**Background**

A pool-care brand wants a four-wheeled pressure-side pool cleaner for owners of inground pools. It roams the floor on water from a booster pump and gathers leaves in a bag. The brand has it made under contract, 15,000 a year. The maker is a general consumer-products firm with moulding, machining, joining and assembly. It buys castings, pressings, extrusions, wire parts, rubber, foam, gears and fasteners from local suppliers.

**Goals**

- Travel at 0.25 m/s or more on a level floor.
- Take up leaves, twigs and grit, with a way at least 35 mm clear from mouth to bag, so that wads don't lodge.
- Cross floor fittings 8 mm high.
- Stir up silt too fine for the bag. The owner sets the strength by hand.
- Let the owner correct its course by hand.
- Stand on all wheels with the pump off, and right itself if it lands on its side.
- Run 1,800 hours in gritty water.
- Let the owner take off a wheel with a coin.
- Cost no more than USD 70 ex works, without feed hose and bag.

**Constraints**

- Supply: 2.2 bar and about 40 litres a minute at the cleaner; 3.5 bar against a shut outlet.
- Feed hose: soft, 5/8 inch bore, from above.
- Existing bag: its collar needs a round seat of about 76 mm bore, with two opposite oval windows, 29 by 19 mm, centred 27 mm below the rim. Half full, it holds 0.5 kg of wet leaves.
- Handling by the feed hose: 65 N upward when lifted out, 30 N rearward when dragged.
- Size without trailing parts: 550 mm long, 280 wide, 380 high. Dry mass: 4 kg at most.
- Chlorinated or salt water to 35 °C, and sunlight. Nothing electrical in the water.

## Design

**What the water has to do**

At 2.2 bar water leaves a nozzle at √(2p/ρ) = 21 m/s at best. 40 litres a minute therefore feeds about 32 mm² of nozzle, shared between driving, lifting debris, steering and stirring silt. The hard load cases are 3.5 bar with the outlet shut, 30 N rearward at the hose, and the 65 N lifted weight set down on one wheel.

**1. Driven wheels, with a jet to help**

A rear jet alone is the cheapest drive. A 3.4 mm bore gives 2pA = 4.0 N. But then hose and tail drag set the speed, and at a wall the head only leans. I drive the front wheels from a water turbine and keep the jet for extra push and for steering.

**2. One gear step sets the wheel's size**

The turbine's 10 mm shaft carries ten teeth of module 0.8 at each end. They run in rings of 190 teeth inside the front wheels, 19 to 1. A two-stage gearbox would allow smaller wheels, but adds shafts, gears and bearings to a product with a USD 70 limit. The ring's 152 mm pitch circle, its wall, a guard and the rim lead to a 185 mm wheel. At that size the shaft lies at axle height, and the turbine's well, 43.5 mm in radius, clears the floor by 49 mm.

Cost also decides that all four wheels are one moulding. The rear pair carries teeth it never uses, but one mould makes 60,000 wheels a year. There is no differential; the head turns by slipping a tyre.

**3. Torque from jet to tyre**

- A 2.8 mm orifice blows down on twelve vanes. At an estimated 19 m/s after losses, ρAv² = 2.2 N on a 31 mm arm: 0.068 N m at stall.
- At the tyres that is 0.068 × 19 / 0.0925 = 14 N.
- I estimate 0.016 N m left after churning at 570 rpm, or 3.3 N at the tyres. The wheels then turn at 30 rpm, or 0.29 m/s without slip.
- The tyres can't use all of either force. The front axle carries 3.3 N under water, so at a friction of 0.5 they slip at 1.7 N. This protects the teeth, and it is why the 4.0 N jet matters.

Plain bushes on the shaft would cost 0.2 × 4 N × 5 mm = 4 N mm of the 16 available, and 1,800 hours is 62 million turns in grit. The shaft and all wheels run in ball bearings with acetal races and stainless balls, flooded and without grease.

**4. Two jets at the wall of the suction duct**

One central jet in the 60 mm duct, on a 13 mm lug, would leave 23 mm each side. Two 3 mm jets on ramps at the wall leave 39 mm between them. Their 6.2 N could at best draw water through the 64 mm throat at √(6.2 / (1000 × 0.0032)) = 1.4 m/s. The belly runs 10 mm above the floor: over the 8 mm fittings, yet low enough to draw from the floor.

**5. One mast, four branches**

The feed comes down an ABS mast. An upper outlet feeds the tail through a hand screw. A side port feeds the turbine through two identical elbows and a 10 × 15 mm hose, whose ends lie at one height. The foot feeds a manifold that rings the duct and ends at the thrust nozzle. Separate hoses to three nozzles would mean six more joints under the deck. The manifold is two mouldings, welded ultrasonically. At 3.5 bar its ring alone is pushed open by π(42.5² − 32.5²) × 0.35 = 825 N, so each is leak tested.

Dragging bends the mast by 30 × 209 = 6,270 N mm at its foot, about 8.5 MPa in the round tube before its keel helps. The two foot screws stand on one line across the head, so 30 × 222 / 12 puts about 280 N on each. Ribs tie their bosses to the mast and the foot's walls.

The rear jet leaves through a ball that tilts 25° each way. Its tip stands in the hollow of the rear, within reach of fingers. Tube, mast and nozzle stand 9 mm right of the middle.

**6. Float high, weight low**

Foam under the cover would be hidden and cheap. On its side the head resists righting with about 1.7 × 44 + 4.7 × 92.5 = 510 N mm, taking all but the weight at axle height. Foam with 2.5 N of lift, 185 mm up, gives 463 and fails. The same lift in a float at 279 mm gives 698. The float sits behind the mast, so it also lifts the rear: 2.5 × 328 = 820 N mm about the front axle, against 545 from the head. A brass bar, 1.7 N in water at 262 mm, adds 445 and keeps the rear wheels down.

**7. A frame that sets the gears**

One ABS frame carries everything; cover and base are skins, though the base also holds the weight. Hollow dowels under each axle and fitted seats for the shaft's housings set the 72 mm gear centres without adjustment. With 65 N on one wheel, the axle's two screws share 65 × 47 / 11 = 280 N. They go into brass inserts whose flanges bear from below.

Acetal takes the axles with their threads, and the ball's retainer. TPU tyres, stretched over the rims, are driven by six lugs. Front guards shield the gear rings.

**8. The tail**

A 12 × 17 mm hose ends in a 1.7 mm jet that whips it about. Thirteen collars keep seven loose rings in place, which take the wear, and a foam scrubber sits round the tip.

**Making**

- Injection moulding for all plastic pieces but those cut from tube: 15,000 sets a year pay for moulds. Walls are mostly 2.5 mm, with draft of about 1°, less on ribs and teeth.
- Drive shaft: turned, hobbed and drilled from 316 bar. Tail screw: turned from the same steel.
- Axle plates stamped; weight sawn, drilled and coated; spacers and scrubber cut from tube.
- Bought: ten ball bearings, O-rings, hoses, clips, inserts, spring pin, star washers and screws.

**Assembly**

1. Set the inserts in the frame; fit mast, vacuum tube and welded manifold.
2. Pin the turbine to its shaft, add spacers and housings, lower it in and screw it down.
3. Fit shaft cover, turbine cover, elbows and hose.
4. Fit the axles, then the base with its weight.
5. Fit nozzle and retainer through the rear window.
6. Press on the guards; fit the wheels.
7. Lower the cover over tube and mast; fit tail screw, float and tail.

A wheel comes off with its slotted hub screw. To reach the turbine, take off feed hose, bag, float, tail, tail screw, top cover and turbine cover. To lift out the shaft, take off front wheels, guards and shaft cover too.

**Check against the brief**

- Speed: 0.29 m/s estimated without slip; to be tested, as the tyres' grip is short. The drag at 0.25 m/s has to be measured against 1.7 + 4.0 = 5.7 N of push.
- Clear way: met, 39 mm at the jets against 35. Hard objects thicker than 10 mm can't get under the belly.
- 8 mm fittings: met for clearance, 10 mm; climbing to be tested.
- Silt: tail with hand screw; effect to be tested.
- Course: nozzle tilts 25°; effect to be tested.
- Standing on all wheels: estimated, with only 0.6 N on the rear axle, 0.2 N with the float drawn right back, and the feed hose's pull not counted; to be tested. At the mast 170 / 238 = 0.7 N upward lifts the rear wheels; if the hose pulls harder, the brass bar must grow. Righting: 698 against 510 N mm, without the bag; to be tested. A bag that weighs 188 / 250 = 0.75 N in water at the tube's rim uses up the margin, and would need a larger float.
- 1,800 hours: to be tested, above all acetal in chlorine, ABS in sunlight and the wheels' ABS teeth on steel pinions in grit. If the teeth wear out, the wheel needs a tougher plastic.
- Wheel off with a coin: met for coins under the slot's 1.8 mm.
- Cost: not costed; pieces, moulds and labour have to be priced before release. Shared wheels, axles and elbows and the single gear step serve it.
- Supply: met by the sum. The fixed nozzles take at most 37 litres a minute and the tail's 1.7 mm tip 2.9, just under 40 in all. A 4 mm tip would take up to 16, and starve the drive with the tail screw opened wide. Whether so thin a jet still whips the tail is to be tested.
- Hose: the 16.4 mm barb fits the 15.9 mm bore. Its hold at 65 N and 3.5 bar isn't shown; a pull test must decide whether to add a clamp. Bag: both windows, and a seat of 76.6 mm at the rim and 75.6 mm at the windows' foot; fit to be tested. Ledges under the collar would narrow the seat to 73.8 mm, so it has none. A stop that sets the collar's depth is still missed: it has to be worked out on the bag itself, and the model doesn't have it.
- 3.5 bar, 65 N and 30 N: stresses are low, 8.5 MPa in the mast and 0.35 × 18² / (2 × 2.5²) = 9 in the manifold's arm, where ABS yields at about 40; weld and foot screws to be tested.
- Size: met, 482 × 246 × 341 mm of 550 × 280 × 380 with the float 17 mm from the mast, and about 526 mm long with it drawn right back.
- Mass: 2.9 kg estimated; to be weighed.
- Water and sun: to be tested. Salt water draws zinc from the brass inserts and pits the 301 spring pin: they must change to dezincification-resistant brass and 316. Nothing electrical: met.

design.py (build123d, millimetres) builds the pieces and their assembly, and ends with product, the parts list, where each made piece names the folder of its shop programs. Its other words: bodies: what moves as one, the first standing still; joins: how the copies of a body hold; joints: a tree, each at 0 in the pose drawn; holds_by: the pair that keeps a setting, or hand, or load; flexible: thin and springy; stops: copies that meet at the end of a range; couples: gears, screws, belts and cables; rolls: how it runs on the floor; order: each copy with the way it comes from, and how far; show: about six seconds of the product at work; comes_out: pulls right out; along: threaded on before the wire is fixed; tube: a soft hose that may be pinched shut; flexes: a piece that bends as the hinge; in_place: wound, tied or threaded where it sits; yearly: how many are made in a year; spec: the ratings, loads, sizes and flows of such a product; drives: what moves each axis; tools: tool points with their payload. Part 1 of 3:

FILE: design.py
"""Four-wheeled pressure-side pool cleaner. The nose points to -x, the right side is +y."""

from functools import cache
from math import acos, cos, pi, radians, sin, sqrt, tan

from build123d import *


WALL, SKIN = 2.5, 2.1  # most mouldings; cover and base
DRAFT = 1.0
FINE_DRAFT = 0.6  # ribs, bores and long cores
LEAST_DRAFT = 0.53  # polished steel: the gear's teeth
DIRECTOR, FLASH = (0.6, 0.4), (0.4, 0.4)  # width and height of the ridge that melts in an ultrasonic weld, and of the bead that it leaves

# Wheels. Their own z runs outward from the tyre's inner face.
WHEEL_D = 185
WHEELBASE = 266
AXLE_X, AXLE_Z = WHEELBASE / 2, WHEEL_D / 2
WHEEL_Y = 95
TYRE_W, TREAD, TYRE_LIP, TYRE_LIP_R = 28, 2.6, 2.4, 82
TYRE_LUGS, TYRE_LUG = 6, (6, 2.5)  # they key the tyre in notches of the rim
RIM_R = WHEEL_D / 2 - TREAD
FACE_Z = TYRE_W - TYRE_LIP
OVALS, OVAL_AT, OVAL_SIZE, OVAL_DEPTH = 6, 50, (21, 7), 1
WHEEL_RIBS, WHEEL_RIB_R = 18, 64
HUB_R, HUB_END = 16.5, -4.5
BEARING_BORE, BEARING_D, BEARING_W, BEARING_LAND = 15, 28, 7, 19.2  # 6902, and its inner ring's outside
BEARING_Z = (HUB_END, 12)
HUB_THREAD, HUB_PITCH, HUB_SCREW_L, HUB_SCREW_HEAD = 8, 1.25, 20, 24
HUB_WASHER_D, HUB_WASHER_T, HUB_RUN_OUT = 27, 3, 3
AXLE_END = BEARING_Z[1] + BEARING_W + 0.4
SEAT_PRESS = 0.08
SEAT_D = BEARING_D - SEAT_PRESS
SEAT_RIBS, SEAT_RIB = 9, (0.2, 1.2)  # straight ribs grip each bearing, and crush where the moulding comes out small: height and width
# Each wheel's place, and how far it and its hub screw are turned
WHEELS = {"front left": (-1, -1, 90, 15), "front right": (-1, 1, 20, 60), "rear left": (1, -1, 10, 90), "rear right": (1, 1, 0, 30)}

MODULE, PINION_TEETH, RING_TEETH, SHIFT, PRESSURE_ANGLE = 0.8, 10, 190, 0.25, 20
RATIO = RING_TEETH / PINION_TEETH
RING_R, PINION_R = MODULE * RING_TEETH / 2, MODULE * PINION_TEETH / 2
# The contact ratio is 1.35; the centres may stray 0.3 either way before it falls to 1 or the teeth bind
PINION_BACKLASH, RING_BACKLASH = 0.05, 0.2
RING_TIP, RING_ROOT, RING_WALL = RING_R - 0.45, RING_R + 1.5, 1.7
SHAFT_X = -AXLE_X + RING_R - PINION_R
SHAFT_D, SHAFT_HALF, PINION_W, NECK_D, NECK_L = 10, 107, 8, 6.3, 10.5
RING_END = SHAFT_HALF - WHEEL_Y + 1.5
TURBINE_Y, TURBINE_R, TURBINE_W, DRUM_R, VANES = 32, 38, 20, 25, 12
TURBINE_HUB_D, TURBINE_HUB = 16, (-11.5, 20)
PIN_D, PIN_AT, PIN_PRESS = 3, 15.5, 0.08
CHAMBER_R, CHAMBER_W = 41, 25
JET_ARM, ORIFICE_D, ORIFICE_L = 31, 2.8, 4.5
BLOCK_Y, BLOCK_HALF, BLOCK_FLANGE, BLOCK_SCREW, BLOCK_NOTCH = 79, 15, 64, (24, 76), 44.6
SHAFT_BEARING_D, SHAFT_BEARING_W, SHAFT_BEARING_LAND = 22, 6, 14.2  # 6900, and its inner ring's outside
HOUSING_R, SHAFT_SEAT_D, SHAFT_HOLE_D = SHAFT_BEARING_D / 2 + WALL, SHAFT_BEARING_D - SEAT_PRESS, SHAFT_D + 0.6
HOUSING_PLAY = 0.05  # across the housing's seat; it and the sockets of the axles' dowels set the gears' centres, and lie in one half of the frame's mould
HOUSING_CHAMFER = 0.6  # it clears the seat's round corners
SPACER_D, SPACER_WALL, END_FLOAT = 14, 1.8, 0.4
LONG_SPACER = BLOCK_Y + TURBINE_Y + TURBINE_HUB[0] - 2 * END_FLOAT
SHORT_SPACER = BLOCK_Y - TURBINE_Y - TURBINE_HUB[1] - 2 * END_FLOAT

# Body
NOSE_X, TAIL_X, HALF_W, REAR_HOLLOW = -208, 175, 88, 22
SEAM_Z, CREASE_Z, BELLY_Z = 105, 72, 10
OFFSET = 9  # vacuum tube, mast and thrust nozzle stand right of the middle
REAR_CORNER = (19, 19)
BEAD = (0.6, 1.8)  # how far the cover's lower edge stands out, and its height
# The base's tub: height, rear end, half width, hollow of the rear, its corner's length and width
TUB = [(10, 88, 80, 0, (48, 40)), (12.5, 106, 83, 0, (60, 40)), (20, 126, 84.5, 0, (70, 39)), (31, 142, 85.5, 3, (68, 36)), (44, 154, 86.2, 9.2, (52, 30)), (58, 165, 86.8, 16.6, (34, 24))]
RAMP = [(-213, 85), (-201, 67), (-183, 56), (-155, 47.5), (-95, 32), (-8, BELLY_Z), (90, -15), (190, -40)]
WINDOW_W, WINDOW_H = 31, 36
DRAIN, DRAINS = (44, 5), [(32, -62), (32, -48), (32, 62)]
# The cover's hump: x, top, edge, how far its corners reach back
HUMP = [(-138, 128, 109, 0), (-125, 147, 109, 0), (-112, 164, 109, 0), (-97, 178, 109, 0), (-78, 189, 109, 0), (-56, 196, 109, 0), (-31, 199, 109, 0),
        (-7, 196.5, 109, 0), (20, 189, 109, 0), (47, 182, 109, 0), (73, 176, 109, 1), (97, 168, 109, 4), (117, 155, 109, 9), (133, 139, 109, 15),
        (145, 123, 109, 20.5), (153.5, 109, 108, 23), (159, 98, 98, 24)]
# Its section: share of the half width, of the height and of the reach back
HUMP_SECTION = [(1, 0, 0.1), (0.935, 0.22, 0.75), (0.81, 0.55, 1), (0.675, 0.82, 0.87), (0.52, 0.95, 0.5), (0.28, 0.993, 0.12), (0, 1, 0)]
VALLEY = [(-212, 109), (-197, 122), (-175, 140), (-150, 153), (-127, 159.5), (-103, 162)]
RIDGE = [(-212, 110.5), (-197, 125), (-178, 142), (-155, 159), (-128, 176), (-100, 187), (-72, 193), (-40, 194.5)]
RIDGE_HALF = 21
FENDER_R, FENDER_Y = 77.5, 52
KEYHOLE = [(-10, 0), (2.6, 30.4), (33, 43), (62, 36), (85, 28.5), (105, 24), (124, 19), (137, 11.5), (143, 0)]
WELL_X, WELL_Z, WELL_D, WELL_WALL = -21, 171, 11, 2.2

# Frame
DECK_Z, SKIRT_Z, FRAME_GAP = 107, 81, 3.3
AXLE_BLOCK, AXLE_BLOCK_Y, AXLE_SCREW_X = (36, 22, 17), 73, 12
AXLE_COLLAR_D, AXLE_FLATS, AXLE_SEAT_Z = 19, 16.8, AXLE_Z - AXLE_BLOCK[2] / 2
DOWEL_D, DOWEL_L, DOWEL_PRESS, AXLE_HOLE_D = 8.5, 2.5, 0.06, 5.4  # a hollow dowel round each axle screw, a light press in the frame
PLATE_T, STAR_T = 1.5, 0.8
TROUGH_W, TROUGH_Z = 18, 83.5
WEIGHT, WEIGHT_X, WEIGHT_Z, WEIGHT_SCREW_Y = (20, 100, 12), 129, 38, 30  # low in the base's rear, against the float's lift
PEDESTAL_Z, POST_CORE_Z, MANIFOLD_BOSS_CORE_Z, MAST_BOSS_Z = 116, 156, 99, 105
PILOT_D, CLEAR_D, BOSS_D = 3.3, 4.5, 8.6  # for 4.2 tapping screws
INSERT_D, INSERT_L, INSERT_FLANGE = 6.4, 8.5, (9.5, 1)  # drawn at the size of its hole; its knurl of 7.1 melts in
INSERT_Z = AXLE_SEAT_Z - DOWEL_L - 0.5 - INSERT_L
BASE_SCREWS, BASE_SEAT_Z = [(-150, 0), (98, -48)], 88
HOOD_SCREWS = [(-50.5, 0), (21, -23), (21, 23)]
SHAFT_COVER_Y, SHAFT_COVER_L, SHAFT_COVER_SCREW = -33, 66, 17

# Vacuum tube and mast
TUBE_X, TUBE_TOP, TUBE_R = 33, 250, 41
THROAT_R, SPIGOT_R, SPIGOT_Z, TUBE_SCREW_Y = 32, 34.4, 119, 42
TAB_WINDOW, TAB_WINDOW_Z = (14.5, 9.5), 223
WEB_Z, WEB_T, WEB_END = (191, 247), 2.8, 28
MAST_X, MAST_TOP, MAST_D, MAST_SHOULDER = 105, 341, 22.5, 302
FOOT_T, MAST_SCREW_Y = 13, 26.5
FOOT_RIB = 1.6  # ribs under the flange tie each screw's boss to the mast and to both side walls
FEED_SPIGOT_D, FEED_BORE, CORD = 17, 13, 2
GLAND_D, GLAND_DEPTH = FEED_SPIGOT_D + 1.6 * CORD, 1.3 * CORD  # it squeezes an O-ring on the spigot by 20%
FLOAT_Z, STEM_D, STEM_ROOT_D, STEM_END, STEM_FLOOR = 279, 13.5, 15.2, 78, 8.8
FLOAT_BORE, FLOAT_MOUTH, FLOAT_LEAD = 13.7, 14.85, 0.5  # the bore has draft; over the float's range it squeezes the O-ring by 11 to 19%
FLOAT_TONGUE_TIP, FLOAT_GROOVE = 0.8, (1.4, 1.5)
GRIP_X, GRIP_D, GRIP_CORD = 73, 11.5, 1.5  # the groove of the O-ring that holds the float
FLOAT_D, FLOAT_L, FLOAT_WALL, FLOAT_GAP, FLOAT_LEAST_GAP = 72, 123, 3.2, 17, 13
OUTLET_Z, OUTLET_D, OUTLET_L, OUTLET_END, OUTLET_BORE = 228, 17.6, 29, 46, (7.9, 6.5)
VALVE_X, VALVE_THREAD, VALVE_PITCH, VALVE_PILOT = 19, 8, 1.25, 6.8
VALVE_FLOOR, VALVE_FACE, VALVE_TAP_DEPTH, VALVE_OPEN, VALVE_BOSS_D = -4.4, 13, 14.4, 2.5, 16
DRAG_CORD, DRAG_GLAND, DRAG_LIP = 1.5, (10.4, 2), (10, 0.7)  # an O-ring behind a lip in the boss's mouth grips the tail screw
DRAG_Y = VALVE_FACE - DRAG_LIP[1] - DRAG_GLAND[1]
TAIL_SCREW_L, TAIL_SCREW_TIP, TAIL_SCREW_HEAD = 21, 3.5, (11, 8.5)
PORT_Z, PORT_END = 148.5, 20
ELBOW_LEG, ELBOW_SPIGOT_D, ELBOW_Y, ELBOW_SWING, SOCKET_DEPTH = 22, 9.6, 33, 20, 9
ELBOW_BORE, ELBOW_BALL = 7.3, 13.4

# Thrust nozzle, and the manifold behind it
NOZZLE_X, NOZZLE_Z, BALL_D, NOZZLE_L, NOZZLE_D, NOZZLE_INLET, NOZZLE_BORE = 141, 75, 15, 27, 7.5, 5.5, 3.4
TRAY_Z, LID_Z, RISER_Z = NOZZLE_Z - 10, NOZZLE_Z + 10, 93
DUCT_R, MANIFOLD_R, ARM_W, JET_AT, JET_D = 30, 45, 23, 26, 3
RISER_D, JET_RAMP = FEED_SPIGOT_D + 9, 32  # the underside of each jet's lug leans so far from the duct's wall
MANIFOLD_LUGS = [(MAST_X - TUBE_X + 11 * way, 21.5 * way) for way in (-1, 1)]  # the riser's pressure acts midway between them
LUG_W, LUG_T = 12, 4
RETAINER_W, RETAINER_T, RETAINER_BOSS, RETAINER_SCREW, NOZZLE_TILT = 24, 3, (20, 4.2), 12.5, 25

# Tail
HOSE_D, HOSE_BORE = 17, 12
TURBINE_HOSE_D, TURBINE_HOSE_BORE = 15, 10
COLLAR_L, COLLAR_D = 30, (25.5, 24)
RING_D, RING_CORD = 40, (9.5, 10.5)
SCRUBBER_D, SCRUBBER_L, TIP_D, TIP_BORE, TIP_BARB_L = 54, 78, 14, 1.7, 22
TAIL_ARCH = [(205, 9, 203), (247, 4, 151)]
# Each collar: its middle, its heading in plan and its dip
COLLARS = [(276, -42, 73, -80, 48), (284, -80, 37, -88, 27), (268, -164, 23, -107, 1), (247, -216, 22.5, -116, 0), (199, -295, 22.5, -126, 0), (168, -333, 22.5, -130, 0),
           (97, -394, 22.5, -148, 0), (53, -416, 22.5, -159, 0), (-43, -428, 22.5, 176, 0), (-88, -419, 22.5, 160, 0), (-152, -359, 22.5, 123, 0), (-177, -314, 23, 116, -1),
           (-211, -235, 27, 108, 0)]
RING_DROP = (RING_D - 2 * RING_CORD[0] - HOSE_D) / 2  # each ring hangs loose on the hose
RING_SEATS = [0.66, 0.5, 0.42, 0.5, 0.48, 0.62]  # where each ring lies in the gap between two collars
RING_SLITS = [200, 40, 100, 30, 170, 110, 320]


def slope(height, angle=DRAFT):
    return height * tan(radians(angle))


def level(z):
    return Plane.XY.offset(z)


def across(x):
    """The plane square to x; its own x is y, its own y is z."""
    return Plane.YZ.offset(x)


def beside(y, side=1):
    """The plane square to y that faces that side; its own y is z."""
    return Plane((0, y, 0), x_dir=(-side, 0, 0), z_dir=(0, side, 0))


def outline(points, plane=Plane.XZ):
    with BuildSketch(plane) as sketch:
        with BuildLine():
            Polyline(*points, close=True)
        make_face()
    return sketch.sketch


def discs(plane, d, spots=((0, 0),)):
    with BuildSketch(plane) as sketch:
        with Locations(*spots):
            Circle(d / 2)
    return sketch.sketch


def pads(plane, length, width, radius, spots=((0, 0),)):
    with BuildSketch(plane) as sketch:
        with Locations(*spots):
            RectangleRounded(length, width, radius) if radius else Rectangle(length, width)
    return sketch.sketch


def both(x, y):
    return [(x, -y), (x, y)]


def plan(z, inset=0.0, rear=TAIL_X, half=HALF_W, hollow=REAR_HOLLOW, corner=REAR_CORNER):
    """The body seen from above: a square nose, and a rear that is hollow between two round corners."""
    x0, x1, w = NOSE_X + inset, rear - inset, half - inset
    long, wide, peak = corner[0] - inset, corner[1] - inset, half - corner[1]
    side = [(x1 - long, w), (x1 - 0.29 * long, w - 0.29 * wide), (x1, peak), (x1 - 0.54 * hollow - inset * hollow / 150, 0.66 * peak), (x1 - 0.92 * hollow, 0.32 * peak)]
    with BuildSketch(level(z)) as sketch:
        with BuildLine():
            Polyline((x1 - long, -w), (x0, -w), (x0, w), (x1 - long, w))
            add(Edge.make_spline(side[:3], [(1, 0), (0, -1)], parameters=[0, 1, 2]))
            add(Edge.make_spline([*side[2:], (x1 - hollow, 0), *[(x, -y) for x, y in side[:1:-1]]], [(0, -1), (0, -1)], parameters=[0, 1.1, 2.2, 3.1, 4, 5.1, 6.2]))
            add(Edge.make_spline([(x, -y) for x, y in side[2::-1]], [(0, -1), (-1, 0)], parameters=[0, 1, 2]))
        make_face()
    return sketch.sketch


def side_view(points, wall, floor, half):
    """What lies between a curve in the side view, moved in by wall, and a level."""
    curve = Edge.make_spline([(x, 0, z) for x, z in points])
    way = 1 if floor < points[0][1] else -1
    spots = [Vector(x, 0, z) + curve.tangent_at(Vector(x, 0, z)).cross(Vector(0, -way * wall, 0)) for x, z in points]
    with BuildPart() as solid:
        with BuildSketch(Plane.XZ):
            with BuildLine():
                Spline(*[(p.X, p.Z) for p in spots])
                Polyline((spots[0].X, spots[0].Z), (spots[0].X, floor), (spots[-1].X, floor), (spots[-1].X, spots[-1].Z))
            make_face()
        extrude(amount=half, both=True)
    return solid.part


# ---------------------------------------------------------------- cover and base


@cache
def hump(wall):
    sections = []
    for x, top, edge, reach in HUMP:
        side = [(x - 1, HALF_W + 3.5, edge - 11)] + [(x + reach * r, (HALF_W + 0.5) * u, edge + (top - edge) * v) for u, v, r in HUMP_SECTION]
        points = side + [(px, -py, pz) for px, py, pz in side[-2::-1]]
        sections.append(Wire([Edge.make_spline(points, parameters=[0, 0.6, 1.5, 2.7, 3.8, 4.7, 5.9, 7.2, 8.5, 9.7, 10.6, 11.7, 12.9, 13.8, 14.4])]))
    skin = Shell.make_loft(sections).face()
    if wall:
        inward = wall if skin.normal_at(0.5, 0.5).Z < 0 else -wall
        skin = Face.make_surface_from_array_of_points([[skin.position_at(u / 32, v / 40) + skin.normal_at(u / 32, v / 40) * inward for u in range(33)] for v in range(41)], tol=0.08)
    return Solid.extrude(skin, (0, 0, -120))


@cache
def cover_form(wall):
    """The cover's outside, or with wall the room under it."""
    floor = SEAM_Z - bool(wall)
    with BuildPart() as ridge:
        add(side_view(RIDGE, wall, 90, 40))
        foot, crown = RIDGE_HALF + 3 - wall, RIDGE_HALF - 1 - wall
        extrude(outline([(-foot, 92), (foot, 92), (crown, 205), (-crown, 205)], across(-220)), amount=200, dir=(1, 0, 0), mode=Mode.INTERSECT)
        if not wall:
            fillet(ridge.edges().filter_by(lambda e: e.length > 150 and e.center().Z > 120), 1.2)
    with BuildPart() as fender:
        r, y0, y1 = FENDER_R - wall, FENDER_Y + wall, HALF_W + 0.6 - wall
        with BuildSketch():
            Polygon((0, y0 - 4), (r, y0), (r, y1 - 4), (r - 4, y1), (0, y1), align=None)
        revolve(axis=Axis.Y)
        if not wall:
            fillet(fender.edges().filter_by(GeomType.CIRCLE).filter_by(lambda e: e.radius > r - 0.1), 1.5)
    with BuildPart() as form:
        add(hump(wall))
        add(side_view(VALLEY, wall, 88, HALF_W + 8))
        add(ridge.part)
        with Locations(Location((-AXLE_X, 0, AXLE_Z), (0, 90, 0)), Location((-AXLE_X, 0, AXLE_Z), (180, -90, 0))):
            add(fender.part)
        loft([plan(floor, wall + slope(floor - SEAM_Z)), plan(210, wall + slope(210 - SEAM_Z))], mode=Mode.INTERSECT)
    return form.part


def keyhole():
    """The opening for tube and mast; it widens upward."""
    with BuildPart() as opening:
        for z, grow in ((SEAM_Z + 6, -slope(60)), (215, slope(44))):
            with BuildSketch(level(z)):
                with BuildLine():
                    ring = KEYHOLE + [(x, -y) for x, y in KEYHOLE[-2:0:-1]]
                    curve = Edge.make_spline([(x, OFFSET + y) for x, y in ring], periodic=True)
                    Spline(*[curve @ (k / 40) + (curve % (k / 40)).cross(Vector(0, 0, -grow)) for k in range(40)], periodic=True)
                make_face()
        loft()
    return opening.part


def screw_well(wall):
    """The well of the cover's screw, or with wall the cup round it."""
    r, z = WELL_D / 2 + wall, WELL_Z + WALL * (not wall)
    with BuildPart() as well:
        with Locations((WELL_X, 0, z)):
            Cone(r, r + slope(202 - z, 2), 202 - z, align=(Align.CENTER, Align.CENTER, Align.MIN))
    return well.part


def cover_notches():
    """Room for the flanges of the shaft bearings."""
    with BuildPart() as notches:
        for side in (1, -1):
            extrude(pads(level(SEAM_Z - 1), BLOCK_FLANGE + 1.4, 12, 0, [(SHAFT_X, side * HALF_W)]), amount=DECK_Z + 4.3 - SEAM_Z, taper=3)
    return notches.part


def cover_bead():
    """The lip along the seam, from the shaft bearings round the rear."""
    with BuildPart() as bead:
        loft([plan(SEAM_Z, -BEAD[0]), plan(SEAM_Z + BEAD[1], slope(BEAD[1], 3) - BEAD[0])])
        split(bisect_by=across(SHAFT_X))
    return bead.part


def make_top_cover():
    with BuildPart() as room:
        add(cover_form(SKIN))
        add(screw_well(WELL_WALL), mode=Mode.SUBTRACT)
    with BuildPart() as cover:
        add(cover_form(0))
        add(cover_bead())
        add(room.part, mode=Mode.SUBTRACT)
        add(keyhole(), mode=Mode.SUBTRACT)
        add(screw_well(0), mode=Mode.SUBTRACT)
        extrude(discs(level(WELL_Z - 1), CLEAR_D, [(WELL_X, 0)]), amount=WALL + 2, mode=Mode.SUBTRACT)
        add(cover_notches(), mode=Mode.SUBTRACT)
    return cover.part


@cache
def base_form(wall):
    """The base's outside, or with wall the room in it."""
    top, depth = SEAM_Z + bool(wall), CREASE_Z - BELLY_Z
    tuck = slope(SEAM_Z - CREASE_Z)
    with BuildPart() as form:
        rings = [plan(z + wall * (CREASE_Z - z) / depth, wall, *sizes) for z, *sizes in TUB]
        loft([*rings, plan(CREASE_Z, wall + tuck)])
        loft([plan(CREASE_Z, wall + tuck), plan(top, wall - slope(top - SEAM_Z))])
        add(side_view(RAMP, wall, 130, 100), mode=Mode.INTERSECT)
    return form.part


def base_hollows(wall):
    """The suction mouth and the two screw wells, open below; with wall, the plastic round them."""
    with BuildPart() as hollows:
        with BuildSketch(Plane.XZ.shift_origin((TUBE_X, 0, 0)).offset(-OFFSET)):
            with BuildLine():
                r, top = DUCT_R + wall, TRAY_Z - 0.3 + (not wall)
                mouth = BELLY_Z + wall / 2
                Polyline((r + 9.5, mouth), (r + 9.5, 2), (0, 2), (0, top), (r, top), (r + 0.8, BELLY_Z + 10))
                RadiusArc((r + 0.8, BELLY_Z + 10), (r + 9.5, mouth), -11)
            make_face()
        revolve(axis=Axis((TUBE_X, OFFSET, 0), (0, 0, 1)))
        top = BASE_SEAT_Z - WALL * (not wall)
        extrude(discs(level(top), 10.5 + 2 * wall, BASE_SCREWS), amount=2 - top, taper=-DRAFT)
    return hollows.part


def base_notches():
    """Open to the seam, for the axles and the shaft bearings."""
    with BuildPart() as notches:
        for side in (1, -1):
            for x, half, z in ((-AXLE_X, 12, 80.5), (AXLE_X, 10.2, 82), (SHAFT_X, BLOCK_NOTCH / 2, CREASE_Z + 1.5)):
                lean = slope(SEAM_Z + 2 - z)
                extrude(outline([(x - half, z), (x + half, z), (x + half + lean, SEAM_Z + 2), (x - half - lean, SEAM_Z + 2)], Plane.XZ.offset(-side * (HALF_W - 1))), amount=5, both=True)
    return notches.part


def base_window():
    with BuildPart() as window:
        extrude(pads(across(NOZZLE_X + 2), WINDOW_W, WINDOW_H, 5, [(OFFSET, NOZZLE_Z)]), amount=70, taper=-DRAFT)
    return window.part


def base_drains():
    """Slots in the belly, through which the turbine's water leaves and the body empties when it is lifted out."""
    with BuildPart() as drains:
        extrude(pads(level(BELLY_Z - 1), *DRAIN, 2, DRAINS), amount=SKIN + 2, taper=3)
    return drains.part


WEIGHT_SCREWS = both(WEIGHT_X, WEIGHT_SCREW_Y)


def weight_bosses():
    """Two bosses, each in a rib, that carry the weight.."""
    with BuildPart() as bosses:
        extrude(discs(level(WEIGHT_Z), BOSS_D, WEIGHT_SCREWS), amount=BELLY_Z - WEIGHT_Z, taper=-FINE_DRAFT)
        extrude(pads(level(WEIGHT_Z), WEIGHT[0] + 12, 1.2, 0, WEIGHT_SCREWS), amount=BELLY_Z - WEIGHT_Z, taper=-FINE_DRAFT)
        extrude(discs(level(WEIGHT_Z), PILOT_D + 0.1, WEIGHT_SCREWS), amount=-12, taper=FINE_DRAFT, mode=Mode.SUBTRACT)
    return bosses.part


def base_room():
    with BuildPart() as room:
        add(base_form(SKIN))
        add(base_hollows(WELL_WALL), mode=Mode.SUBTRACT)
        add(weight_bosses(), mode=Mode.SUBTRACT)
    return room.part


def make_base():
    with BuildPart() as base:
        add(base_form(0))
        add(base_room(), mode=Mode.SUBTRACT)
        add(base_hollows(0), mode=Mode.SUBTRACT)
        extrude(discs(level(BASE_SEAT_Z + 1), CLEAR_D, BASE_SCREWS), amount=-WALL - 2, mode=Mode.SUBTRACT)
        add(base_notches(), mode=Mode.SUBTRACT)
        add(base_drains(), mode=Mode.SUBTRACT)
        add(base_window(), mode=Mode.SUBTRACT)
    return base.part


# ---------------------------------------------------------------- frame

AXLE_SCREWS = [(sx * AXLE_X + dx, sy * AXLE_BLOCK_Y) for sx in (-1, 1) for sy in (-1, 1) for dx in (-AXLE_SCREW_X, AXLE_SCREW_X)]
BLOCK_SCREWS = [spot for dx in (-1, 1) for spot in both(SHAFT_X + dx * BLOCK_SCREW[0], BLOCK_SCREW[1])]
SHAFT_COVER_SCREWS = [(SHAFT_X + dx * SHAFT_COVER_SCREW, SHAFT_COVER_Y) for dx in (-1, 1)]
TURBINE_COVER_SCREWS = [(SHAFT_X + x, TURBINE_Y + y) for x, y in HOOD_SCREWS]
TUBE_SCREWS = [(x, OFFSET + y) for x, y in both(TUBE_X, TUBE_SCREW_Y)]
MAST_SCREWS = [(x, OFFSET + y) for x, y in both(MAST_X, MAST_SCREW_Y)]
MANIFOLD_SCREWS = [(TUBE_X + x, OFFSET + y) for x, y in MANIFOLD_LUGS]
# Every bay under the deck lets its air out: length, width and places of the openings
VENTS = [(24, 30, [*both(-158, 30), (-108, -30), (-18, -40)]), (20, 66, both(-187, 39)), (70, 10, both(30, 73)), (9, 10, both(-100, 73)),
         (36, 16, [(132, -44)]), (18, 14, [(146, 46)])]
PEDESTAL_VENTS = [(MAST_X + dx, OFFSET + dy) for dx in (-14.5, 19) for dy in (-30, 30)]


def upright(x, y):
    """The plane for a half section that is revolved about the upright through x, y."""
    return Plane((x, y, 0), x_dir=(1, 0, 0), z_dir=(0, -1, 0))


def frame_deck(wall):
    """Deck, skirt and the mast's pedestal, or with wall the room under them."""
    floor, top = SKIRT_Z - bool(wall), DECK_Z - wall
    with BuildPart() as deck:
        loft([plan(floor, FRAME_GAP + wall + slope(floor - SKIRT_Z)), plan(top, FRAME_GAP + wall + slope(top - SKIRT_Z))])
        extrude(pads(level(top - 1), 46 - 2 * wall, 78 - 2 * wall, 7 - wall, [(MAST_X + 3, OFFSET)]), amount=PEDESTAL_Z - DECK_Z + 1, taper=2)
    return deck.part


def frame_pockets(wall):
    """Seats for axles and shaft bearings, the shaft's trough and the turbine's well; with wall, the plastic round them."""
    top = DECK_Z - 1 if wall else DECK_Z + 1
    with BuildPart() as well:
        r, half = CHAMBER_R + wall, CHAMBER_W / 2 + wall
        with BuildSketch(Plane.XZ.offset(-TURBINE_Y).shift_origin((SHAFT_X, TURBINE_Y, AXLE_Z))):
            with BuildLine():
                ThreePointArc((-r, -1), (0, -r), (r, -1))
                Polyline((r, -1), (r + 0.4, top - AXLE_Z), (-r - 0.4, top - AXLE_Z), (-r, -1))
            make_face()
        extrude(amount=20, both=True)
        wide = half + slope(80)
        extrude(outline([(TURBINE_Y - half, 40), (TURBINE_Y + half, 40), (TURBINE_Y + wide, 120), (TURBINE_Y - wide, 120)], across(SHAFT_X)), amount=60, both=True, mode=Mode.INTERSECT)
    with BuildPart() as pockets:
        seats = [(sx * AXLE_X, sy * (AXLE_BLOCK_Y + 8)) for sx in (-1, 1) for sy in (-1, 1)]
        housing = (AXLE_Z - HOUSING_R - 1, 2 * (HOUSING_R - slope(HOUSING_R + 1)) + HOUSING_PLAY, 23, both(SHAFT_X, BLOCK_Y + 11.5))
        for z, length, width, spots in ((AXLE_SEAT_Z, 46, 42, seats), housing, (TROUGH_Z, TROUGH_W, 2 * BLOCK_Y + 4, [(SHAFT_X, 0)])):
            extrude(pads(level(z - wall * 0.9), length + 2 * wall, width + 2 * wall, 0.5 + wall, spots), amount=top - z + wall * 0.9, taper=-DRAFT)
        add(well.part)
    return pockets.part


def frame_gate():
    """The opening in the rear skirt through which the thrust nozzle is reached."""
    with BuildPart() as gate:
        extrude(pads(level(SKIRT_Z - 2), 22, 42, 1, [(NOZZLE_X + 11, OFFSET)]), amount=18, taper=3)
    return gate.part


def frame_holes(way):
    """The cored holes that run down from above (-1) or up from below (1)."""
    mouth = PILOT_D + 0.1
    # Where, the height of the mouth, its diameter, the depth
    down = [(BLOCK_SCREWS + SHAFT_COVER_SCREWS + TURBINE_COVER_SCREWS, DECK_Z, mouth, 12),
            (MAST_SCREWS, PEDESTAL_Z, CLEAR_D + 0.2, PEDESTAL_Z - MAST_BOSS_Z), (MANIFOLD_SCREWS, PEDESTAL_Z, 4.8, PEDESTAL_Z - MANIFOLD_BOSS_CORE_Z), ([(WELL_X, 0)], WELL_Z, mouth, WELL_Z - POST_CORE_Z)]
    up = [(AXLE_SCREWS, INSERT_Z, INSERT_D + 0.09, INSERT_L + 0.2), (BASE_SCREWS, BASE_SEAT_Z, mouth, DECK_Z - BASE_SEAT_Z), (MANIFOLD_SCREWS, LID_Z, mouth, MANIFOLD_BOSS_CORE_Z - LID_Z)]
    with BuildPart() as holes:
        for spots, z, d, depth in down if way < 0 else up:
            extrude(discs(level(z), d, spots), amount=way * depth, taper=FINE_DRAFT)
        if way > 0:
            extrude(discs(level(DECK_Z - WALL), 8.4, [(WELL_X, 0)]), amount=POST_CORE_Z - DECK_Z + WALL, taper=1.6)
        else:
            extrude(discs(level(AXLE_SEAT_Z), DOWEL_D, AXLE_SCREWS), amount=-DOWEL_L - 0.3)
    return holes.part


def make_frame():
    under = DECK_Z - WALL + 0.5
    with BuildPart() as pocket_walls:
        add(frame_pockets(WALL))
        extrude(plan(40, FRAME_GAP + 1.5), amount=80, mode=Mode.INTERSECT)
    with BuildPart() as frame:
        add(frame_deck(0))
        add(frame_deck(WALL), mode=Mode.SUBTRACT)
        add(pocket_walls.part)
        # Ribs
        extrude(pads(level(under), 2 * AXLE_X - 48, 1.7, 0, both(0, 63)), amount=-13, taper=FINE_DRAFT)
        extrude(pads(level(under), 1.7, 118, 0, [(-AXLE_X, 0)]), amount=-13, taper=FINE_DRAFT)
        extrude(pads(level(under), 1.7, 126, 0, [(80, 0)]), amount=-13, taper=FINE_DRAFT)
        for length, width, x in ((1.7, 75, MAST_X), (43, 1.7, MAST_X + 3)):
            extrude(pads(level(PEDESTAL_Z - 2), length, width, 0, [(x, OFFSET)]), amount=MAST_BOSS_Z + 3 - PEDESTAL_Z, taper=FINE_DRAFT)
        # Bosses: where, top, bottom, diameter
        for spots, top, bottom, d in ((AXLE_SCREWS, AXLE_SEAT_Z - 1, INSERT_Z, 13),
                                      (BLOCK_SCREWS + SHAFT_COVER_SCREWS + TURBINE_COVER_SCREWS, under, DECK_Z - 12, BOSS_D), (BASE_SCREWS, under, BASE_SEAT_Z, BOSS_D + 0.4),
                                      (MAST_SCREWS, PEDESTAL_Z - 2, MAST_BOSS_Z, BOSS_D + 0.8), (MANIFOLD_SCREWS, PEDESTAL_Z - 2, LID_Z, BOSS_D + 0.8)):
            extrude(discs(level(top), d, spots), amount=bottom - top, taper=FINE_DRAFT)
        # The cover's post
        extrude(discs(level(DECK_Z), 13, [(WELL_X, 0)]), amount=WELL_Z - DECK_Z, taper=1.6)
        # Suction duct and feed pipe, each with a spigot
        mid, waist = DECK_Z - WALL / 2, PEDESTAL_Z - WALL / 2
        revolve(outline([(0, LID_Z + WALL), (SPIGOT_R - 0.1, LID_Z + WALL), (SPIGOT_R + 0.2, under), (SPIGOT_R, DECK_Z), (SPIGOT_R - 0.15, SPIGOT_Z - 0.6), (SPIGOT_R - 0.7, SPIGOT_Z), (0, SPIGOT_Z)], upright(TUBE_X, OFFSET)), Axis((TUBE_X, OFFSET, 0), (0, 0, 1)))
        r = FEED_SPIGOT_D / 2
        revolve(outline([(0, RISER_Z - 5), (r - 0.5, RISER_Z - 5), (r - 0.06, RISER_Z - 4.4), (r, RISER_Z), (r + 2.1, RISER_Z), (r + 2.4, waist), (r, waist), (r, PEDESTAL_Z), (r - 0.06, PEDESTAL_Z + 4.4), (r - 0.5, PEDESTAL_Z + 5), (0, PEDESTAL_Z + 5)], upright(MAST_X, OFFSET)), Axis((MAST_X, OFFSET, 0), (0, 0, 1)))
        for x, d, z in ((TUBE_X, 2 * THROAT_R, mid), (MAST_X, FEED_BORE, waist)):
            for way in (1, -1):
                extrude(discs(level(z), d, [(x, OFFSET)]), amount=35 * way, taper=-FINE_DRAFT, mode=Mode.SUBTRACT)
        add(frame_pockets(0), mode=Mode.SUBTRACT)
        add(frame_gate(), mode=Mode.SUBTRACT)
        # The turbine's exhaust, and vents that let trapped air out
        extrude(pads(level(45), 26, 17, 3, [(SHAFT_X, TURBINE_Y)]), amount=12, taper=-3, mode=Mode.SUBTRACT)
        for length, width, spots in VENTS:
            extrude(pads(level(under - 1), length, width, 4, spots), amount=5, mode=Mode.SUBTRACT)
        extrude(discs(level(PEDESTAL_Z), 4, PEDESTAL_VENTS), amount=-WALL, mode=Mode.SUBTRACT)
        add(frame_holes(-1), mode=Mode.SUBTRACT)
        add(frame_holes(1), mode=Mode.SUBTRACT)
        extrude(discs(level(DECK_Z), CLEAR_D, TUBE_SCREWS), amount=-WALL, mode=Mode.SUBTRACT)
    return frame.part


def make_weight():
    with BuildPart() as weight:
        Box(*WEIGHT, align=(Align.CENTER, Align.CENTER, Align.MIN))
        with Locations(*[(0, y, WEIGHT[2]) for _, y in WEIGHT_SCREWS]):
            Hole(CLEAR_D / 2)
    return weight.part


# ---------------------------------------------------------------- wheels and axles


def ring_tooth(z):
    """A tooth of the ring gear at height z; it is full where the pinion ends, and has draft."""
    lean = slope(z - (SHAFT_HALF - WHEEL_Y), LEAST_DRAFT)
    flank = tan(radians(PRESSURE_ANGLE))
    half = (MODULE * (pi / 2 - 2 * SHIFT * flank) - RING_BACKLASH) / 2 + lean
    tip, root = RING_TIP - lean, RING_ROOT + 0.2
    return outline([(r, way * (half + (r - RING_R) * flank)) for r, way in ((tip, -1), (root, -1), (root, 1), (tip, 1))], level(z))


def seat_rib(r, z0, z1):
    """A straight rib in a bore, with a lead-in at each end."""
    with BuildPart() as rib:
        extrude(outline([(r + 0.6, z0), (r, z0 + 0.6), (r, z1 - 0.6), (r + 0.6, z1)]), amount=SEAT_RIB[1] / 2, both=True)
    return rib.part


def make_wheel():
    back, root = FACE_Z - WALL, RING_ROOT
    lean, shroud = slope(back - TYRE_LIP, FINE_DRAFT), RING_TIP - 0.1
    seat, first, second = SEAT_D / 2 + SEAT_RIB[0], BEARING_Z[0] + BEARING_W, BEARING_Z[1]
    with BuildPart() as tooth:
        loft([ring_tooth(TYRE_LIP), ring_tooth(RING_END + 0.5)])
    with BuildPart() as rib:
        loft([outline([(HUB_R - 1, -0.7), (WHEEL_RIB_R, -0.7), (WHEEL_RIB_R, 0.7), (HUB_R - 1, 0.7)], level(back)), outline([(HUB_R - 1, -0.5), (WHEEL_RIB_R - 1, -0.5), (WHEEL_RIB_R - 1, 0.5), (HUB_R - 1, 0.5)], level(6))])
        extrude(outline([(HUB_R + 2, 6), (WHEEL_RIB_R + 1, back - 3), (WHEEL_RIB_R + 1, 0), (HUB_R + 2, 0)]), amount=2, both=True, mode=Mode.SUBTRACT)
    with BuildPart() as wheel:
        # Hub with its two bearing seats, face, gear ring and rim
        revolve(outline([(seat + 0.3, HUB_END), (HUB_R, HUB_END), (HUB_R + 0.3, back), (shroud - 0.1, back), (shroud, RING_END), (root, RING_END),
                         (root + 0.1, TYRE_LIP), (root + RING_WALL, TYRE_LIP), (root + RING_WALL + lean, back),
                         (RIM_R - 2.2 - lean, back), (RIM_R - 2.2, TYRE_LIP), (RIM_R - slope(FACE_Z - TYRE_LIP, 0.7), TYRE_LIP), (RIM_R, FACE_Z), (HUB_R, FACE_Z), (HUB_R - 0.6, FACE_Z + 0.8),
                         (seat + 0.7, FACE_Z + 0.8), (seat + 0.15, FACE_Z), (seat, second), (seat - 1.5, second), (seat - 1.6, first),
                         (seat, first), (seat + 0.08, HUB_END + 0.3)]), Axis.Z)
        with PolarLocations(0, SEAT_RIBS):
            add(seat_rib(SEAT_D / 2, HUB_END, second + BEARING_W + 0.5))
        with PolarLocations(0, WHEEL_RIBS):
            add(rib.part)
        with BuildSketch(level(FACE_Z)):
            with PolarLocations(OVAL_AT, OVALS):
                Ellipse(*OVAL_SIZE)
        extrude(amount=-OVAL_DEPTH, mode=Mode.SUBTRACT)
        with BuildSketch(level(TYRE_LIP)):
            with PolarLocations(RIM_R - 1, TYRE_LUGS):
                Rectangle(5, TYRE_LUG[0])
        extrude(amount=TYRE_LUG[1], taper=2, mode=Mode.SUBTRACT)
        with PolarLocations(0, RING_TEETH, start_angle=180 / RING_TEETH):
            add(tooth.part, clean=False)
    return wheel.part


def make_tyre():
    r, seat = WHEEL_D / 2, RIM_R - 0.3
    with BuildPart() as tyre:
        with BuildSketch(Plane.XZ) as section:
            Polygon((TYRE_LIP_R, 0), (r, 0), (r, TYRE_W), (TYRE_LIP_R, TYRE_W), (TYRE_LIP_R, FACE_Z), (seat, FACE_Z), (seat, TYRE_LIP), (TYRE_LIP_R, TYRE_LIP), align=None)
            fillet(section.vertices().group_by(Axis.X)[-1], 2)
            fillet(section.vertices().filter_by(lambda v: v.X < TYRE_LIP_R + 0.1 and abs(v.Y - TYRE_W / 2) > TYRE_W / 2 - 0.1), 1.2)
        revolve(axis=Axis.Z)
        with BuildSketch(level(TYRE_LIP)):
            with PolarLocations(RIM_R - 0.8, TYRE_LUGS):
                Rectangle(2.4, TYRE_LUG[0] - 0.2)
        extrude(amount=TYRE_LUG[1] - 0.2)
    return tyre.part


AXLE_SHOULDER = WHEEL_Y + HUB_END - AXLE_BLOCK_Y
AXLE_TIP = WHEEL_Y + AXLE_END - AXLE_BLOCK_Y
AXLE_TAP_DEPTH, AXLE_CORE_D = 20, 6.8
JOURNAL_D, JOURNAL_FILLET, FLASH_FLAT = BEARING_BORE - 0.1, 0.6, 0.15
COLLAR_POCKET, COLLAR_POCKET_AT = (2.4, 4.6), (6, 13.5)  # they core the collar out, and stop short of the block's wall, which carries the stub


def make_axle():
    """Stub axle and its block in one."""
    length, width, height = AXLE_BLOCK
    r, collar, screws = JOURNAL_D / 2, AXLE_COLLAR_D / 2, [(-AXLE_SCREW_X, 0), (AXLE_SCREW_X, 0)]
    with BuildPart() as axle:
        with BuildSketch() as section:
            Polygon((0, width / 2 - 2), (collar, width / 2 - 2), (collar, AXLE_SHOULDER - 0.3), (collar - 0.3, AXLE_SHOULDER), (r, AXLE_SHOULDER), (r, AXLE_TIP - 0.6), (r - 0.5, AXLE_TIP), (0, AXLE_TIP), align=None)
            fillet(section.vertices().sort_by_distance((r, AXLE_SHOULDER))[0], JOURNAL_FILLET)
        revolve(axis=Axis.Y)
        # Two flats on the collar keep the sand guard from turning; two on the journal keep the mould's seam off the bearings
        Box(length, 3 * AXLE_TIP, AXLE_FLATS, mode=Mode.INTERSECT)
        extrude(pads(beside(AXLE_SHOULDER + JOURNAL_FILLET + 0.2), 2, 6, 0, [(way * (r - FLASH_FLAT + 1), 0) for way in (-1, 1)]), amount=AXLE_TIP, mode=Mode.SUBTRACT)
        for way in (1, -1):
            extrude(pads(Plane.XY, length, width, 3), amount=way * height / 2, taper=DRAFT)
        # The dowels sit in the frame's sockets: they set the gears' centres and the toe, and take the wheel's knocks
        extrude(discs(level(-height / 2), DOWEL_D + DOWEL_PRESS, screws), amount=-DOWEL_L)
        chamfer(axle.edges().group_by(Axis.Z)[0], 0.4)
        for way in (1, -1):
            extrude(pads(level(way * height / 2), 12, width - 5, 1.5, [(0, -0.2)]), amount=-way * (height / 2 - 1.5), taper=DRAFT, mode=Mode.SUBTRACT)
            extrude(discs(Plane.XY, AXLE_HOLE_D, screws), amount=way * (height / 2 + DOWEL_L), taper=-FINE_DRAFT, mode=Mode.SUBTRACT)
            extrude(pads(level(way * height / 2), 7, 3.2, 1, [*both(-AXLE_SCREW_X, 6.8), *both(AXLE_SCREW_X, 6.8)]), amount=-way * (height / 2 - 1.5), taper=DRAFT, mode=Mode.SUBTRACT)
            extrude(pads(level(way * height / 2), *COLLAR_POCKET, 1, [(side * COLLAR_POCKET_AT[0], COLLAR_POCKET_AT[1]) for side in (-1, 1)]), amount=-way * (height / 2 - 1), taper=DRAFT, mode=Mode.SUBTRACT)
        extrude(discs(beside(AXLE_TIP), AXLE_CORE_D), amount=width / 2 - AXLE_TIP, mode=Mode.SUBTRACT)
        extrude(discs(beside(AXLE_TIP), HUB_THREAD), amount=-AXLE_TAP_DEPTH, mode=Mode.SUBTRACT)
    return axle.part


AXLE_PLATE, AXLE_PLATE_HOLE = (36, 20, 3), 5.5


def make_axle_plate():
    with BuildPart() as plate:
        extrude(pads(Plane.XY, *AXLE_PLATE), amount=PLATE_T)
        with Locations((-AXLE_SCREW_X, 0, PLATE_T), (AXLE_SCREW_X, 0, PLATE_T)):
            Hole(AXLE_PLATE_HOLE / 2)
    return plate.part


def make_hub_washer():
    with BuildPart() as washer:
        revolve(outline([(4.2, 0), (BEARING_LAND / 2 - 0.4, 0), (BEARING_LAND / 2, 0.6), (HUB_WASHER_D / 2, 0.6), (HUB_WASHER_D / 2, HUB_WASHER_T), (4.2, HUB_WASHER_T)]), Axis.Z)
    return washer.part


def make_hub_screw():
    r, shank = HUB_SCREW_HEAD / 2, HUB_THREAD / 2
    with BuildPart() as screw:
        with BuildSketch(Plane.XZ):
            with BuildLine():
                Polyline((0, 4), (0, -1), (1.4, -1), (1.6, -HUB_SCREW_L), (shank - 0.8, -HUB_SCREW_L), (shank, 0.8 - HUB_SCREW_L), (shank, 0), (r, 0), (r - 0.1, 2.2))
                TangentArc((0, 4), (r - 0.1, 2.2), tangent=(1, 0))
            make_face()
        revolve(axis=Axis.Z)
        extrude(pads(level(1.7), HUB_SCREW_HEAD - 3, 1.8, 0.5), amount=3, taper=-2, mode=Mode.SUBTRACT)
    return screw.part


GUARD_Z = HUB_END - 0.6  # its face toward the wheel
GUARD_FLAT_R, GUARD_BRIM_R, GUARD_T, GUARD_GAP, GUARD_HUB = 24, 62, 1.5, 0.6, 5
GUARD_DISH = TYRE_LIP - GUARD_GAP - GUARD_Z
GUARD_SKIRT_R, GUARD_SKIRT = RING_ROOT + RING_WALL + GUARD_GAP, (1.2, 3.6)
GUARD_R = GUARD_SKIRT_R + GUARD_SKIRT[0]
GUARD_WINDOW = (130, 165)  # high at the front, where the teeth face downward, they lie open and can be hosed out


def guard_hole():
    """The drive shaft's way through the sand guard."""
    with BuildPart() as hole:
        extrude(discs(level(GUARD_DISH), SHAFT_HOLE_D + 0.2, [(RING_R - PINION_R, 0)]), amount=-GUARD_DISH - GUARD_T, taper=-FINE_DRAFT)
    return hole.part

def make_sand_guard():
    """A dish that closes the left front wheel. Its brim covers the ends of the teeth, its skirt laps round the gear ring, and a sleeve leads the shaft in.."""
    bore, brim, edge = AXLE_COLLAR_D / 2 - 0.04, GUARD_DISH - GUARD_T, GUARD_DISH + GUARD_SKIRT[1]
    with BuildPart() as guard:
        revolve(outline([(0, -GUARD_HUB), (bore + 1.7, -GUARD_HUB), (bore + 1.8, -GUARD_T), (GUARD_FLAT_R, -GUARD_T), (GUARD_BRIM_R, brim), (GUARD_R, brim), (GUARD_R - 0.1, edge),
                         (GUARD_SKIRT_R + 0.1, edge), (GUARD_SKIRT_R, GUARD_DISH), (GUARD_BRIM_R, GUARD_DISH), (GUARD_FLAT_R, 0), (0, 0)]), Axis.Z)
        extrude(discs(level(brim), SHAFT_HOLE_D + 3.4, [(RING_R - PINION_R, 0)]), amount=-GUARD_DISH, taper=DRAFT)
        add(guard_hole(), mode=Mode.SUBTRACT)
        with BuildSketch():
            Circle(bore)
            Rectangle(AXLE_COLLAR_D, AXLE_FLATS, mode=Mode.INTERSECT)
        extrude(amount=-GUARD_HUB, mode=Mode.SUBTRACT)
        with BuildSketch(level(brim)):
            Polygon((0, 0), *[Vector(2 * GUARD_R, 0).rotate(Axis.Z, angle) for angle in GUARD_WINDOW], align=None)
            Circle(RING_TIP - 1, mode=Mode.SUBTRACT)
        extrude(amount=edge - brim, taper=-DRAFT, mode=Mode.SUBTRACT)
    return guard.part


def make_right_sand_guard():
    with BuildPart() as guard:
        add(mirror(make_sand_guard(), Plane.XZ, mode=Mode.PRIVATE))
    return guard.part


# ---------------------------------------------------------------- turbine and drive shaft


def pinion_gap():
    """The room between two teeth of the pinion."""
    angle = radians(PRESSURE_ANGLE)
    base, root = PINION_R * cos(angle), PINION_R - (1.25 - SHIFT) * MODULE
    half = (MODULE * (pi / 2 + 2 * SHIFT * tan(angle)) - PINION_BACKLASH) / (2 * PINION_R) + tan(angle) - angle
    radii = [base + (SHAFT_D / 2 + 0.15 - base) * k / 4 for k in range(5)]
    turns = [pi / PINION_TEETH - half + tan(acos(min(base / r, 1))) - acos(min(base / r, 1)) for r in radii]
    flank = [(r * cos(t), r * sin(t)) for r, t in zip(radii, turns)]
    other = [(x, -y) for x, y in flank]
    with BuildSketch() as gap:
        with BuildLine():
            Spline(*flank)
            Spline(*other)
            Polyline(flank[-1], (SHAFT_D / 2 + 1, 0), other[-1])
            Polyline(flank[0], (root, flank[0][1] * 0.9), (root, other[0][1] * 0.9), other[0])
        make_face()
    return gap.sketch


SHAFT_CHAMFER = 0.5


def make_drive_shaft():
    r, neck = SHAFT_D / 2, SHAFT_HALF - PINION_W
    with BuildPart() as gap:
        extrude(pinion_gap(), amount=PINION_W)
    with BuildPart() as shaft:
        end = [(r, neck - NECK_L), (NECK_D / 2, neck - NECK_L), (NECK_D / 2, neck), (r, neck), (r, SHAFT_HALF - SHAFT_CHAMFER), (r - SHAFT_CHAMFER, SHAFT_HALF), (0, SHAFT_HALF)]
        revolve(outline([(x, -z) for x, z in end[::-1]] + end), Axis.Z)
        with Locations((0, 0, neck), (0, 0, -SHAFT_HALF)):
            with PolarLocations(0, PINION_TEETH, start_angle=180 / PINION_TEETH):
                add(gap.part, mode=Mode.SUBTRACT)
        extrude(discs(Plane.XZ, PIN_D, [(0, TURBINE_Y + PIN_AT)]), amount=r, both=True, mode=Mode.SUBTRACT)
    return shaft.part


TURBINE_BORE, TURBINE_LAND = SHAFT_D + 0.05, 1  # a straight land so far to each side centres it on the shaft; the cross pin holds its hub's end


def make_turbine():
    half, bore, land = TURBINE_W / 2, TURBINE_BORE / 2, TURBINE_LAND
    with BuildPart() as turbine:
        with BuildSketch():
            Circle(DRUM_R)
            with PolarLocations((DRUM_R + TURBINE_R) / 2 - 1, VANES):
                Rectangle(TURBINE_R - DRUM_R + 2, 2.4)
        extrude(amount=half, taper=DRAFT)
        mirror(about=Plane.XY)
        for way in (-1, 1):
            extrude(discs(level(way * WALL / 2), 2 * (DRUM_R - WALL)), amount=way * half, taper=-DRAFT, mode=Mode.SUBTRACT)
        for end in TURBINE_HUB:
            extrude(discs(Plane.XY, TURBINE_HUB_D), amount=end, taper=FINE_DRAFT)
        low, high = TURBINE_HUB
        revolve(outline([(0, low), (bore + 0.6, low), (bore + slope(-low - land), low + 0.5), (bore, -land), (bore, land),
                         (bore + slope(high - land, 0.7), high - 0.5), (bore + 0.6, high), (0, high)]), Axis.Z, mode=Mode.SUBTRACT)
        extrude(discs(Plane.XZ, PIN_D, [(0, PIN_AT)]), amount=TURBINE_HUB_D, both=True, mode=Mode.SUBTRACT)
    return turbine.part


def spacer(length):
    with BuildPart() as tube:
        with BuildSketch():
            Circle(SPACER_D / 2)
            Circle(SPACER_D / 2 - SPACER_WALL, mode=Mode.SUBTRACT)
        extrude(amount=length)
    return tube.part


def make_long_spacer():
    return spacer(LONG_SPACER)


def make_short_spacer():
    return spacer(SHORT_SPACER)


def block_bore():
    """The ball bearing's seat, a recess that clears its inner ring, and the close hole in the wall that shields it."""
    seat, floor, out = SHAFT_SEAT_D / 2 + SEAT_RIB[0], SHAFT_BEARING_W, HALF_W - BLOCK_Y
    with BuildPart() as bore:
        revolve(outline([(0, -1), (seat + 0.4, -1), (seat + 0.4, 0), (seat, 0.5), (seat, floor), (seat - 1.7, floor), (seat - 2, floor + 0.6), (SHAFT_HOLE_D / 2, floor + 0.6), (SHAFT_HOLE_D / 2, out), (0, out)], Plane.XY), Axis.Y)
    return bore.part


def block_pocket():
    """It cores the housing out from above, down to the wall round the bearing."""
    with BuildPart() as pocket:
        extrude(pads(level(DECK_Z - AXLE_Z + 3), 2 * HOUSING_R - 4, 4.8, 1, [(0, 4.2)]), amount=-10, taper=DRAFT)
        extrude(discs(beside(0), 2 * HOUSING_R - 0.6), amount=10, mode=Mode.SUBTRACT)
    return pocket.part


def make_shaft_bearing():
    """The housing of a ball bearing. Its sides fit the frame's seat, it hangs by its flange, and its flat face, toward +y, stands in the base's notch."""
    deck, seam, foot, out = DECK_Z - AXLE_Z, SEAM_Z + 0.2 - AXLE_Z, CREASE_Z + 2 - AXLE_Z, HALF_W - BLOCK_Y
    lean, r, inner = slope(deck - foot, FINE_DRAFT), HOUSING_R, BLOCK_SCREW[1] - BLOCK_Y - 5
    with BuildPart() as housing:
        with BuildSketch(Plane.XZ.offset(1)):
            with BuildLine():
                ThreePointArc((slope(0.5) - r, -0.5), (0, -r), (r - slope(0.5), -0.5))
                Polyline((r - slope(0.5), -0.5), (r + slope(deck), deck), (-r - slope(deck), deck), (slope(0.5) - r, -0.5))
            make_face()
        extrude(amount=-out)
        extrude(outline([(-0.15, deck), (0.15, -deck), (out, -deck), (out, deck)], across(0)), amount=20, both=True, mode=Mode.INTERSECT)
        chamfer(housing.faces().sort_by(Axis.Y)[0].edges().sort_by(Axis.Z)[:-1], HOUSING_CHAMFER)
    with BuildPart() as block:
        half = [(BLOCK_HALF - lean, foot), (BLOCK_HALF, seam), (BLOCK_FLANGE / 2, seam), (BLOCK_FLANGE / 2, deck)]
        extrude(outline(half + [(-x, z) for x, z in half[::-1]], beside(out)), amount=-WALL)
        extrude(outline([(out - WALL, deck), (out - WALL + lean, foot), (out - lean, foot), (out, deck)], across(0)), amount=40, both=True, mode=Mode.INTERSECT)
        add(housing.part)
        extrude(pads(level(deck), BLOCK_FLANGE, out - inner, 0, [(0, (out + inner) / 2)]), amount=3, taper=DRAFT)
        add(block_pocket(), mode=Mode.SUBTRACT)
        add(block_bore(), mode=Mode.SUBTRACT)
        with Locations(beside(0)), PolarLocations(0, SEAT_RIBS):
            add(seat_rib(SHAFT_SEAT_D / 2, 0.3, SHAFT_BEARING_W + 0.6))
        extrude(discs(level(deck), CLEAR_D, [(way * BLOCK_SCREW[0], BLOCK_SCREW[1] - BLOCK_Y) for way in (-1, 1)]), amount=3, mode=Mode.SUBTRACT)
    return block.part


def make_shaft_cover():
    with BuildPart() as cover:
        extrude(pads(Plane.XY, TROUGH_W + 8, SHAFT_COVER_L, 3), amount=WALL)
        extrude(pads(Plane.XY, 2 * SHAFT_COVER_SCREW + 11, 12, 5), amount=WALL)
        extrude(pads(Plane.XY, 1.5, SHAFT_COVER_L - 6, 0, [(way * (TROUGH_W / 2 - 0.7), 0) for way in (-1, 1)]), amount=-4, taper=3)
        extrude(discs(Plane.XY, CLEAR_D, [(-SHAFT_COVER_SCREW, 0), (SHAFT_COVER_SCREW, 0)]), amount=WALL, mode=Mode.SUBTRACT)
    return cover.part


HOOD_FOOT, HOOD_FLANGE = DECK_Z - AXLE_Z, (-57, 47)
HOOD_SOCKET = PORT_Z - ELBOW_LEG - AXLE_Z
SOCKET_D = ELBOW_SPIGOT_D + 0.08  # at its floor; socket and spigot taper alike


def hood(wall):
    """The room over the turbine, or with wall its outside."""
    half = CHAMBER_W / 2 + 0.6 + wall
    with BuildPart() as dome:
        extrude(discs(Plane.XZ, 2 * (CHAMBER_R + wall)), amount=20, both=True)
        extrude(pads(level(HOOD_FOOT), 100, 2 * half, 0), amount=35, taper=DRAFT, mode=Mode.INTERSECT)
    return dome.part


def make_turbine_cover():
    jet = [(-JET_ARM, 0)]
    with BuildPart() as cover:
        with BuildSketch(level(HOOD_FOOT)):
            with Locations((sum(HOOD_FLANGE) / 2, 0)):
                RectangleRounded(HOOD_FLANGE[1] - HOOD_FLANGE[0], 37, 5)
            with Locations((HOOD_SCREWS[1][0], 0)):
                SlotCenterToCenter(2 * HOOD_SCREWS[2][1], 12, rotation=90)
        extrude(amount=WALL)
        add(hood(WALL))
        extrude(discs(level(HOOD_FOOT), 14.8, jet), amount=HOOD_SOCKET + SOCKET_DEPTH - HOOD_FOOT, taper=DRAFT)
        add(hood(0), mode=Mode.SUBTRACT)
        extrude(discs(level(HOOD_FOOT), 9.4, jet), amount=HOOD_SOCKET - ORIFICE_L - HOOD_FOOT, taper=DRAFT, mode=Mode.SUBTRACT)
        extrude(discs(level(HOOD_SOCKET), SOCKET_D, jet), amount=SOCKET_DEPTH, taper=-FINE_DRAFT, mode=Mode.SUBTRACT)
        # The orifice has a conical entry
        mouth, r = HOOD_SOCKET - ORIFICE_L, ORIFICE_D / 2
        revolve(outline([(0, mouth), (r, mouth), (r, mouth + 1), (ELBOW_BORE / 2, HOOD_SOCKET), (0, HOOD_SOCKET)], upright(-JET_ARM, 0)), Axis((-JET_ARM, 0, 0), (0, 0, 1)), mode=Mode.SUBTRACT)
        extrude(discs(level(HOOD_FOOT), CLEAR_D, HOOD_SCREWS), amount=WALL, mode=Mode.SUBTRACT)
    return cover.part


def spigot_bore():
    with BuildPart() as bore:
        extrude(discs(level(-ELBOW_LEG), ELBOW_BORE + 0.2), amount=ELBOW_LEG + 3.8, taper=FINE_DRAFT)
    return bore.part


def make_elbow():
    """Spigot toward -z, barb toward +x."""
    spigot, barb = ELBOW_SPIGOT_D / 2, TURBINE_HOSE_BORE / 2
    with BuildPart() as elbow:
        Sphere(ELBOW_BALL / 2, rotation=(90, 0, 45))
        revolve(outline([(0, 0), (6.2, 0), (6.2, -6), (spigot + slope(ELBOW_LEG - 7, FINE_DRAFT), -7), (spigot, 0.3 - ELBOW_LEG), (spigot - 0.1, -ELBOW_LEG), (0, -ELBOW_LEG)]), Axis.Z)
        revolve(outline([(1, 0), (1, 6), (6, 6), (7, barb), (ELBOW_LEG - 5, barb), (ELBOW_LEG - 4.5, barb + 0.6), (ELBOW_LEG, barb - 0.3), (ELBOW_LEG, 0)]), Axis.X)
        add(spigot_bore(), mode=Mode.SUBTRACT)
        extrude(discs(across(ELBOW_LEG), ELBOW_BORE - 0.1), amount=-ELBOW_LEG, taper=FINE_DRAFT, mode=Mode.SUBTRACT)
    return elbow.part


# ---------------------------------------------------------------- manifold and thrust nozzle

SEAT_X = NOZZLE_X - TUBE_X - 5.9  # the floor under the ball's O-ring
SEAT_PLATE_T = 2.3
ARM_END = SEAT_X - SEAT_PLATE_T - 3  # the welding horn passes between the lid and the plate
SEAT_NECK_D, SEAT_BORE = 14.5, 10.5
SEAT_CONE = (14.5, 5)  # the floor and the angle of the cone in which the ball squeezes its O-ring
RETAINER_X = NOZZLE_X - TUBE_X + 1
RETAINER_SCREWS = [(0, -RETAINER_SCREW), (0, RETAINER_SCREW)]


def manifold_plan(z, inset):
    """A ring round the suction duct, with two lugs for the jets, and an arm to the thrust nozzle that widens round the riser, so that the horn bears on the whole seam."""
    with BuildSketch(level(z)) as sketch:
        Circle(MANIFOLD_R - inset)
        with Locations(((ARM_END - inset) / 2, 0)):
            Rectangle(ARM_END - inset, ARM_W - 2 * inset)
        with Locations((MAST_X - TUBE_X, 0)):
            Circle(RISER_D / 2 + WALL + 0.5 - inset)
        Circle(DUCT_R + inset, mode=Mode.SUBTRACT)
        with PolarLocations(JET_AT + 5, 2):
            SlotCenterToCenter(10, 13 - 2 * inset)
    return sketch.sketch


def manifold_prism(z, depth, inset, lean):
    """The plan carried down from z, drawing in by lean."""
    top, bottom = manifold_plan(z, inset).face(), manifold_plan(z - depth, inset + lean).face()
    with BuildPart() as prism:
        loft([Face(top.outer_wire()), Face(bottom.outer_wire())])
        loft([Face(top.inner_wires()[0]), Face(bottom.inner_wires()[0])], mode=Mode.SUBTRACT)
    return prism.part
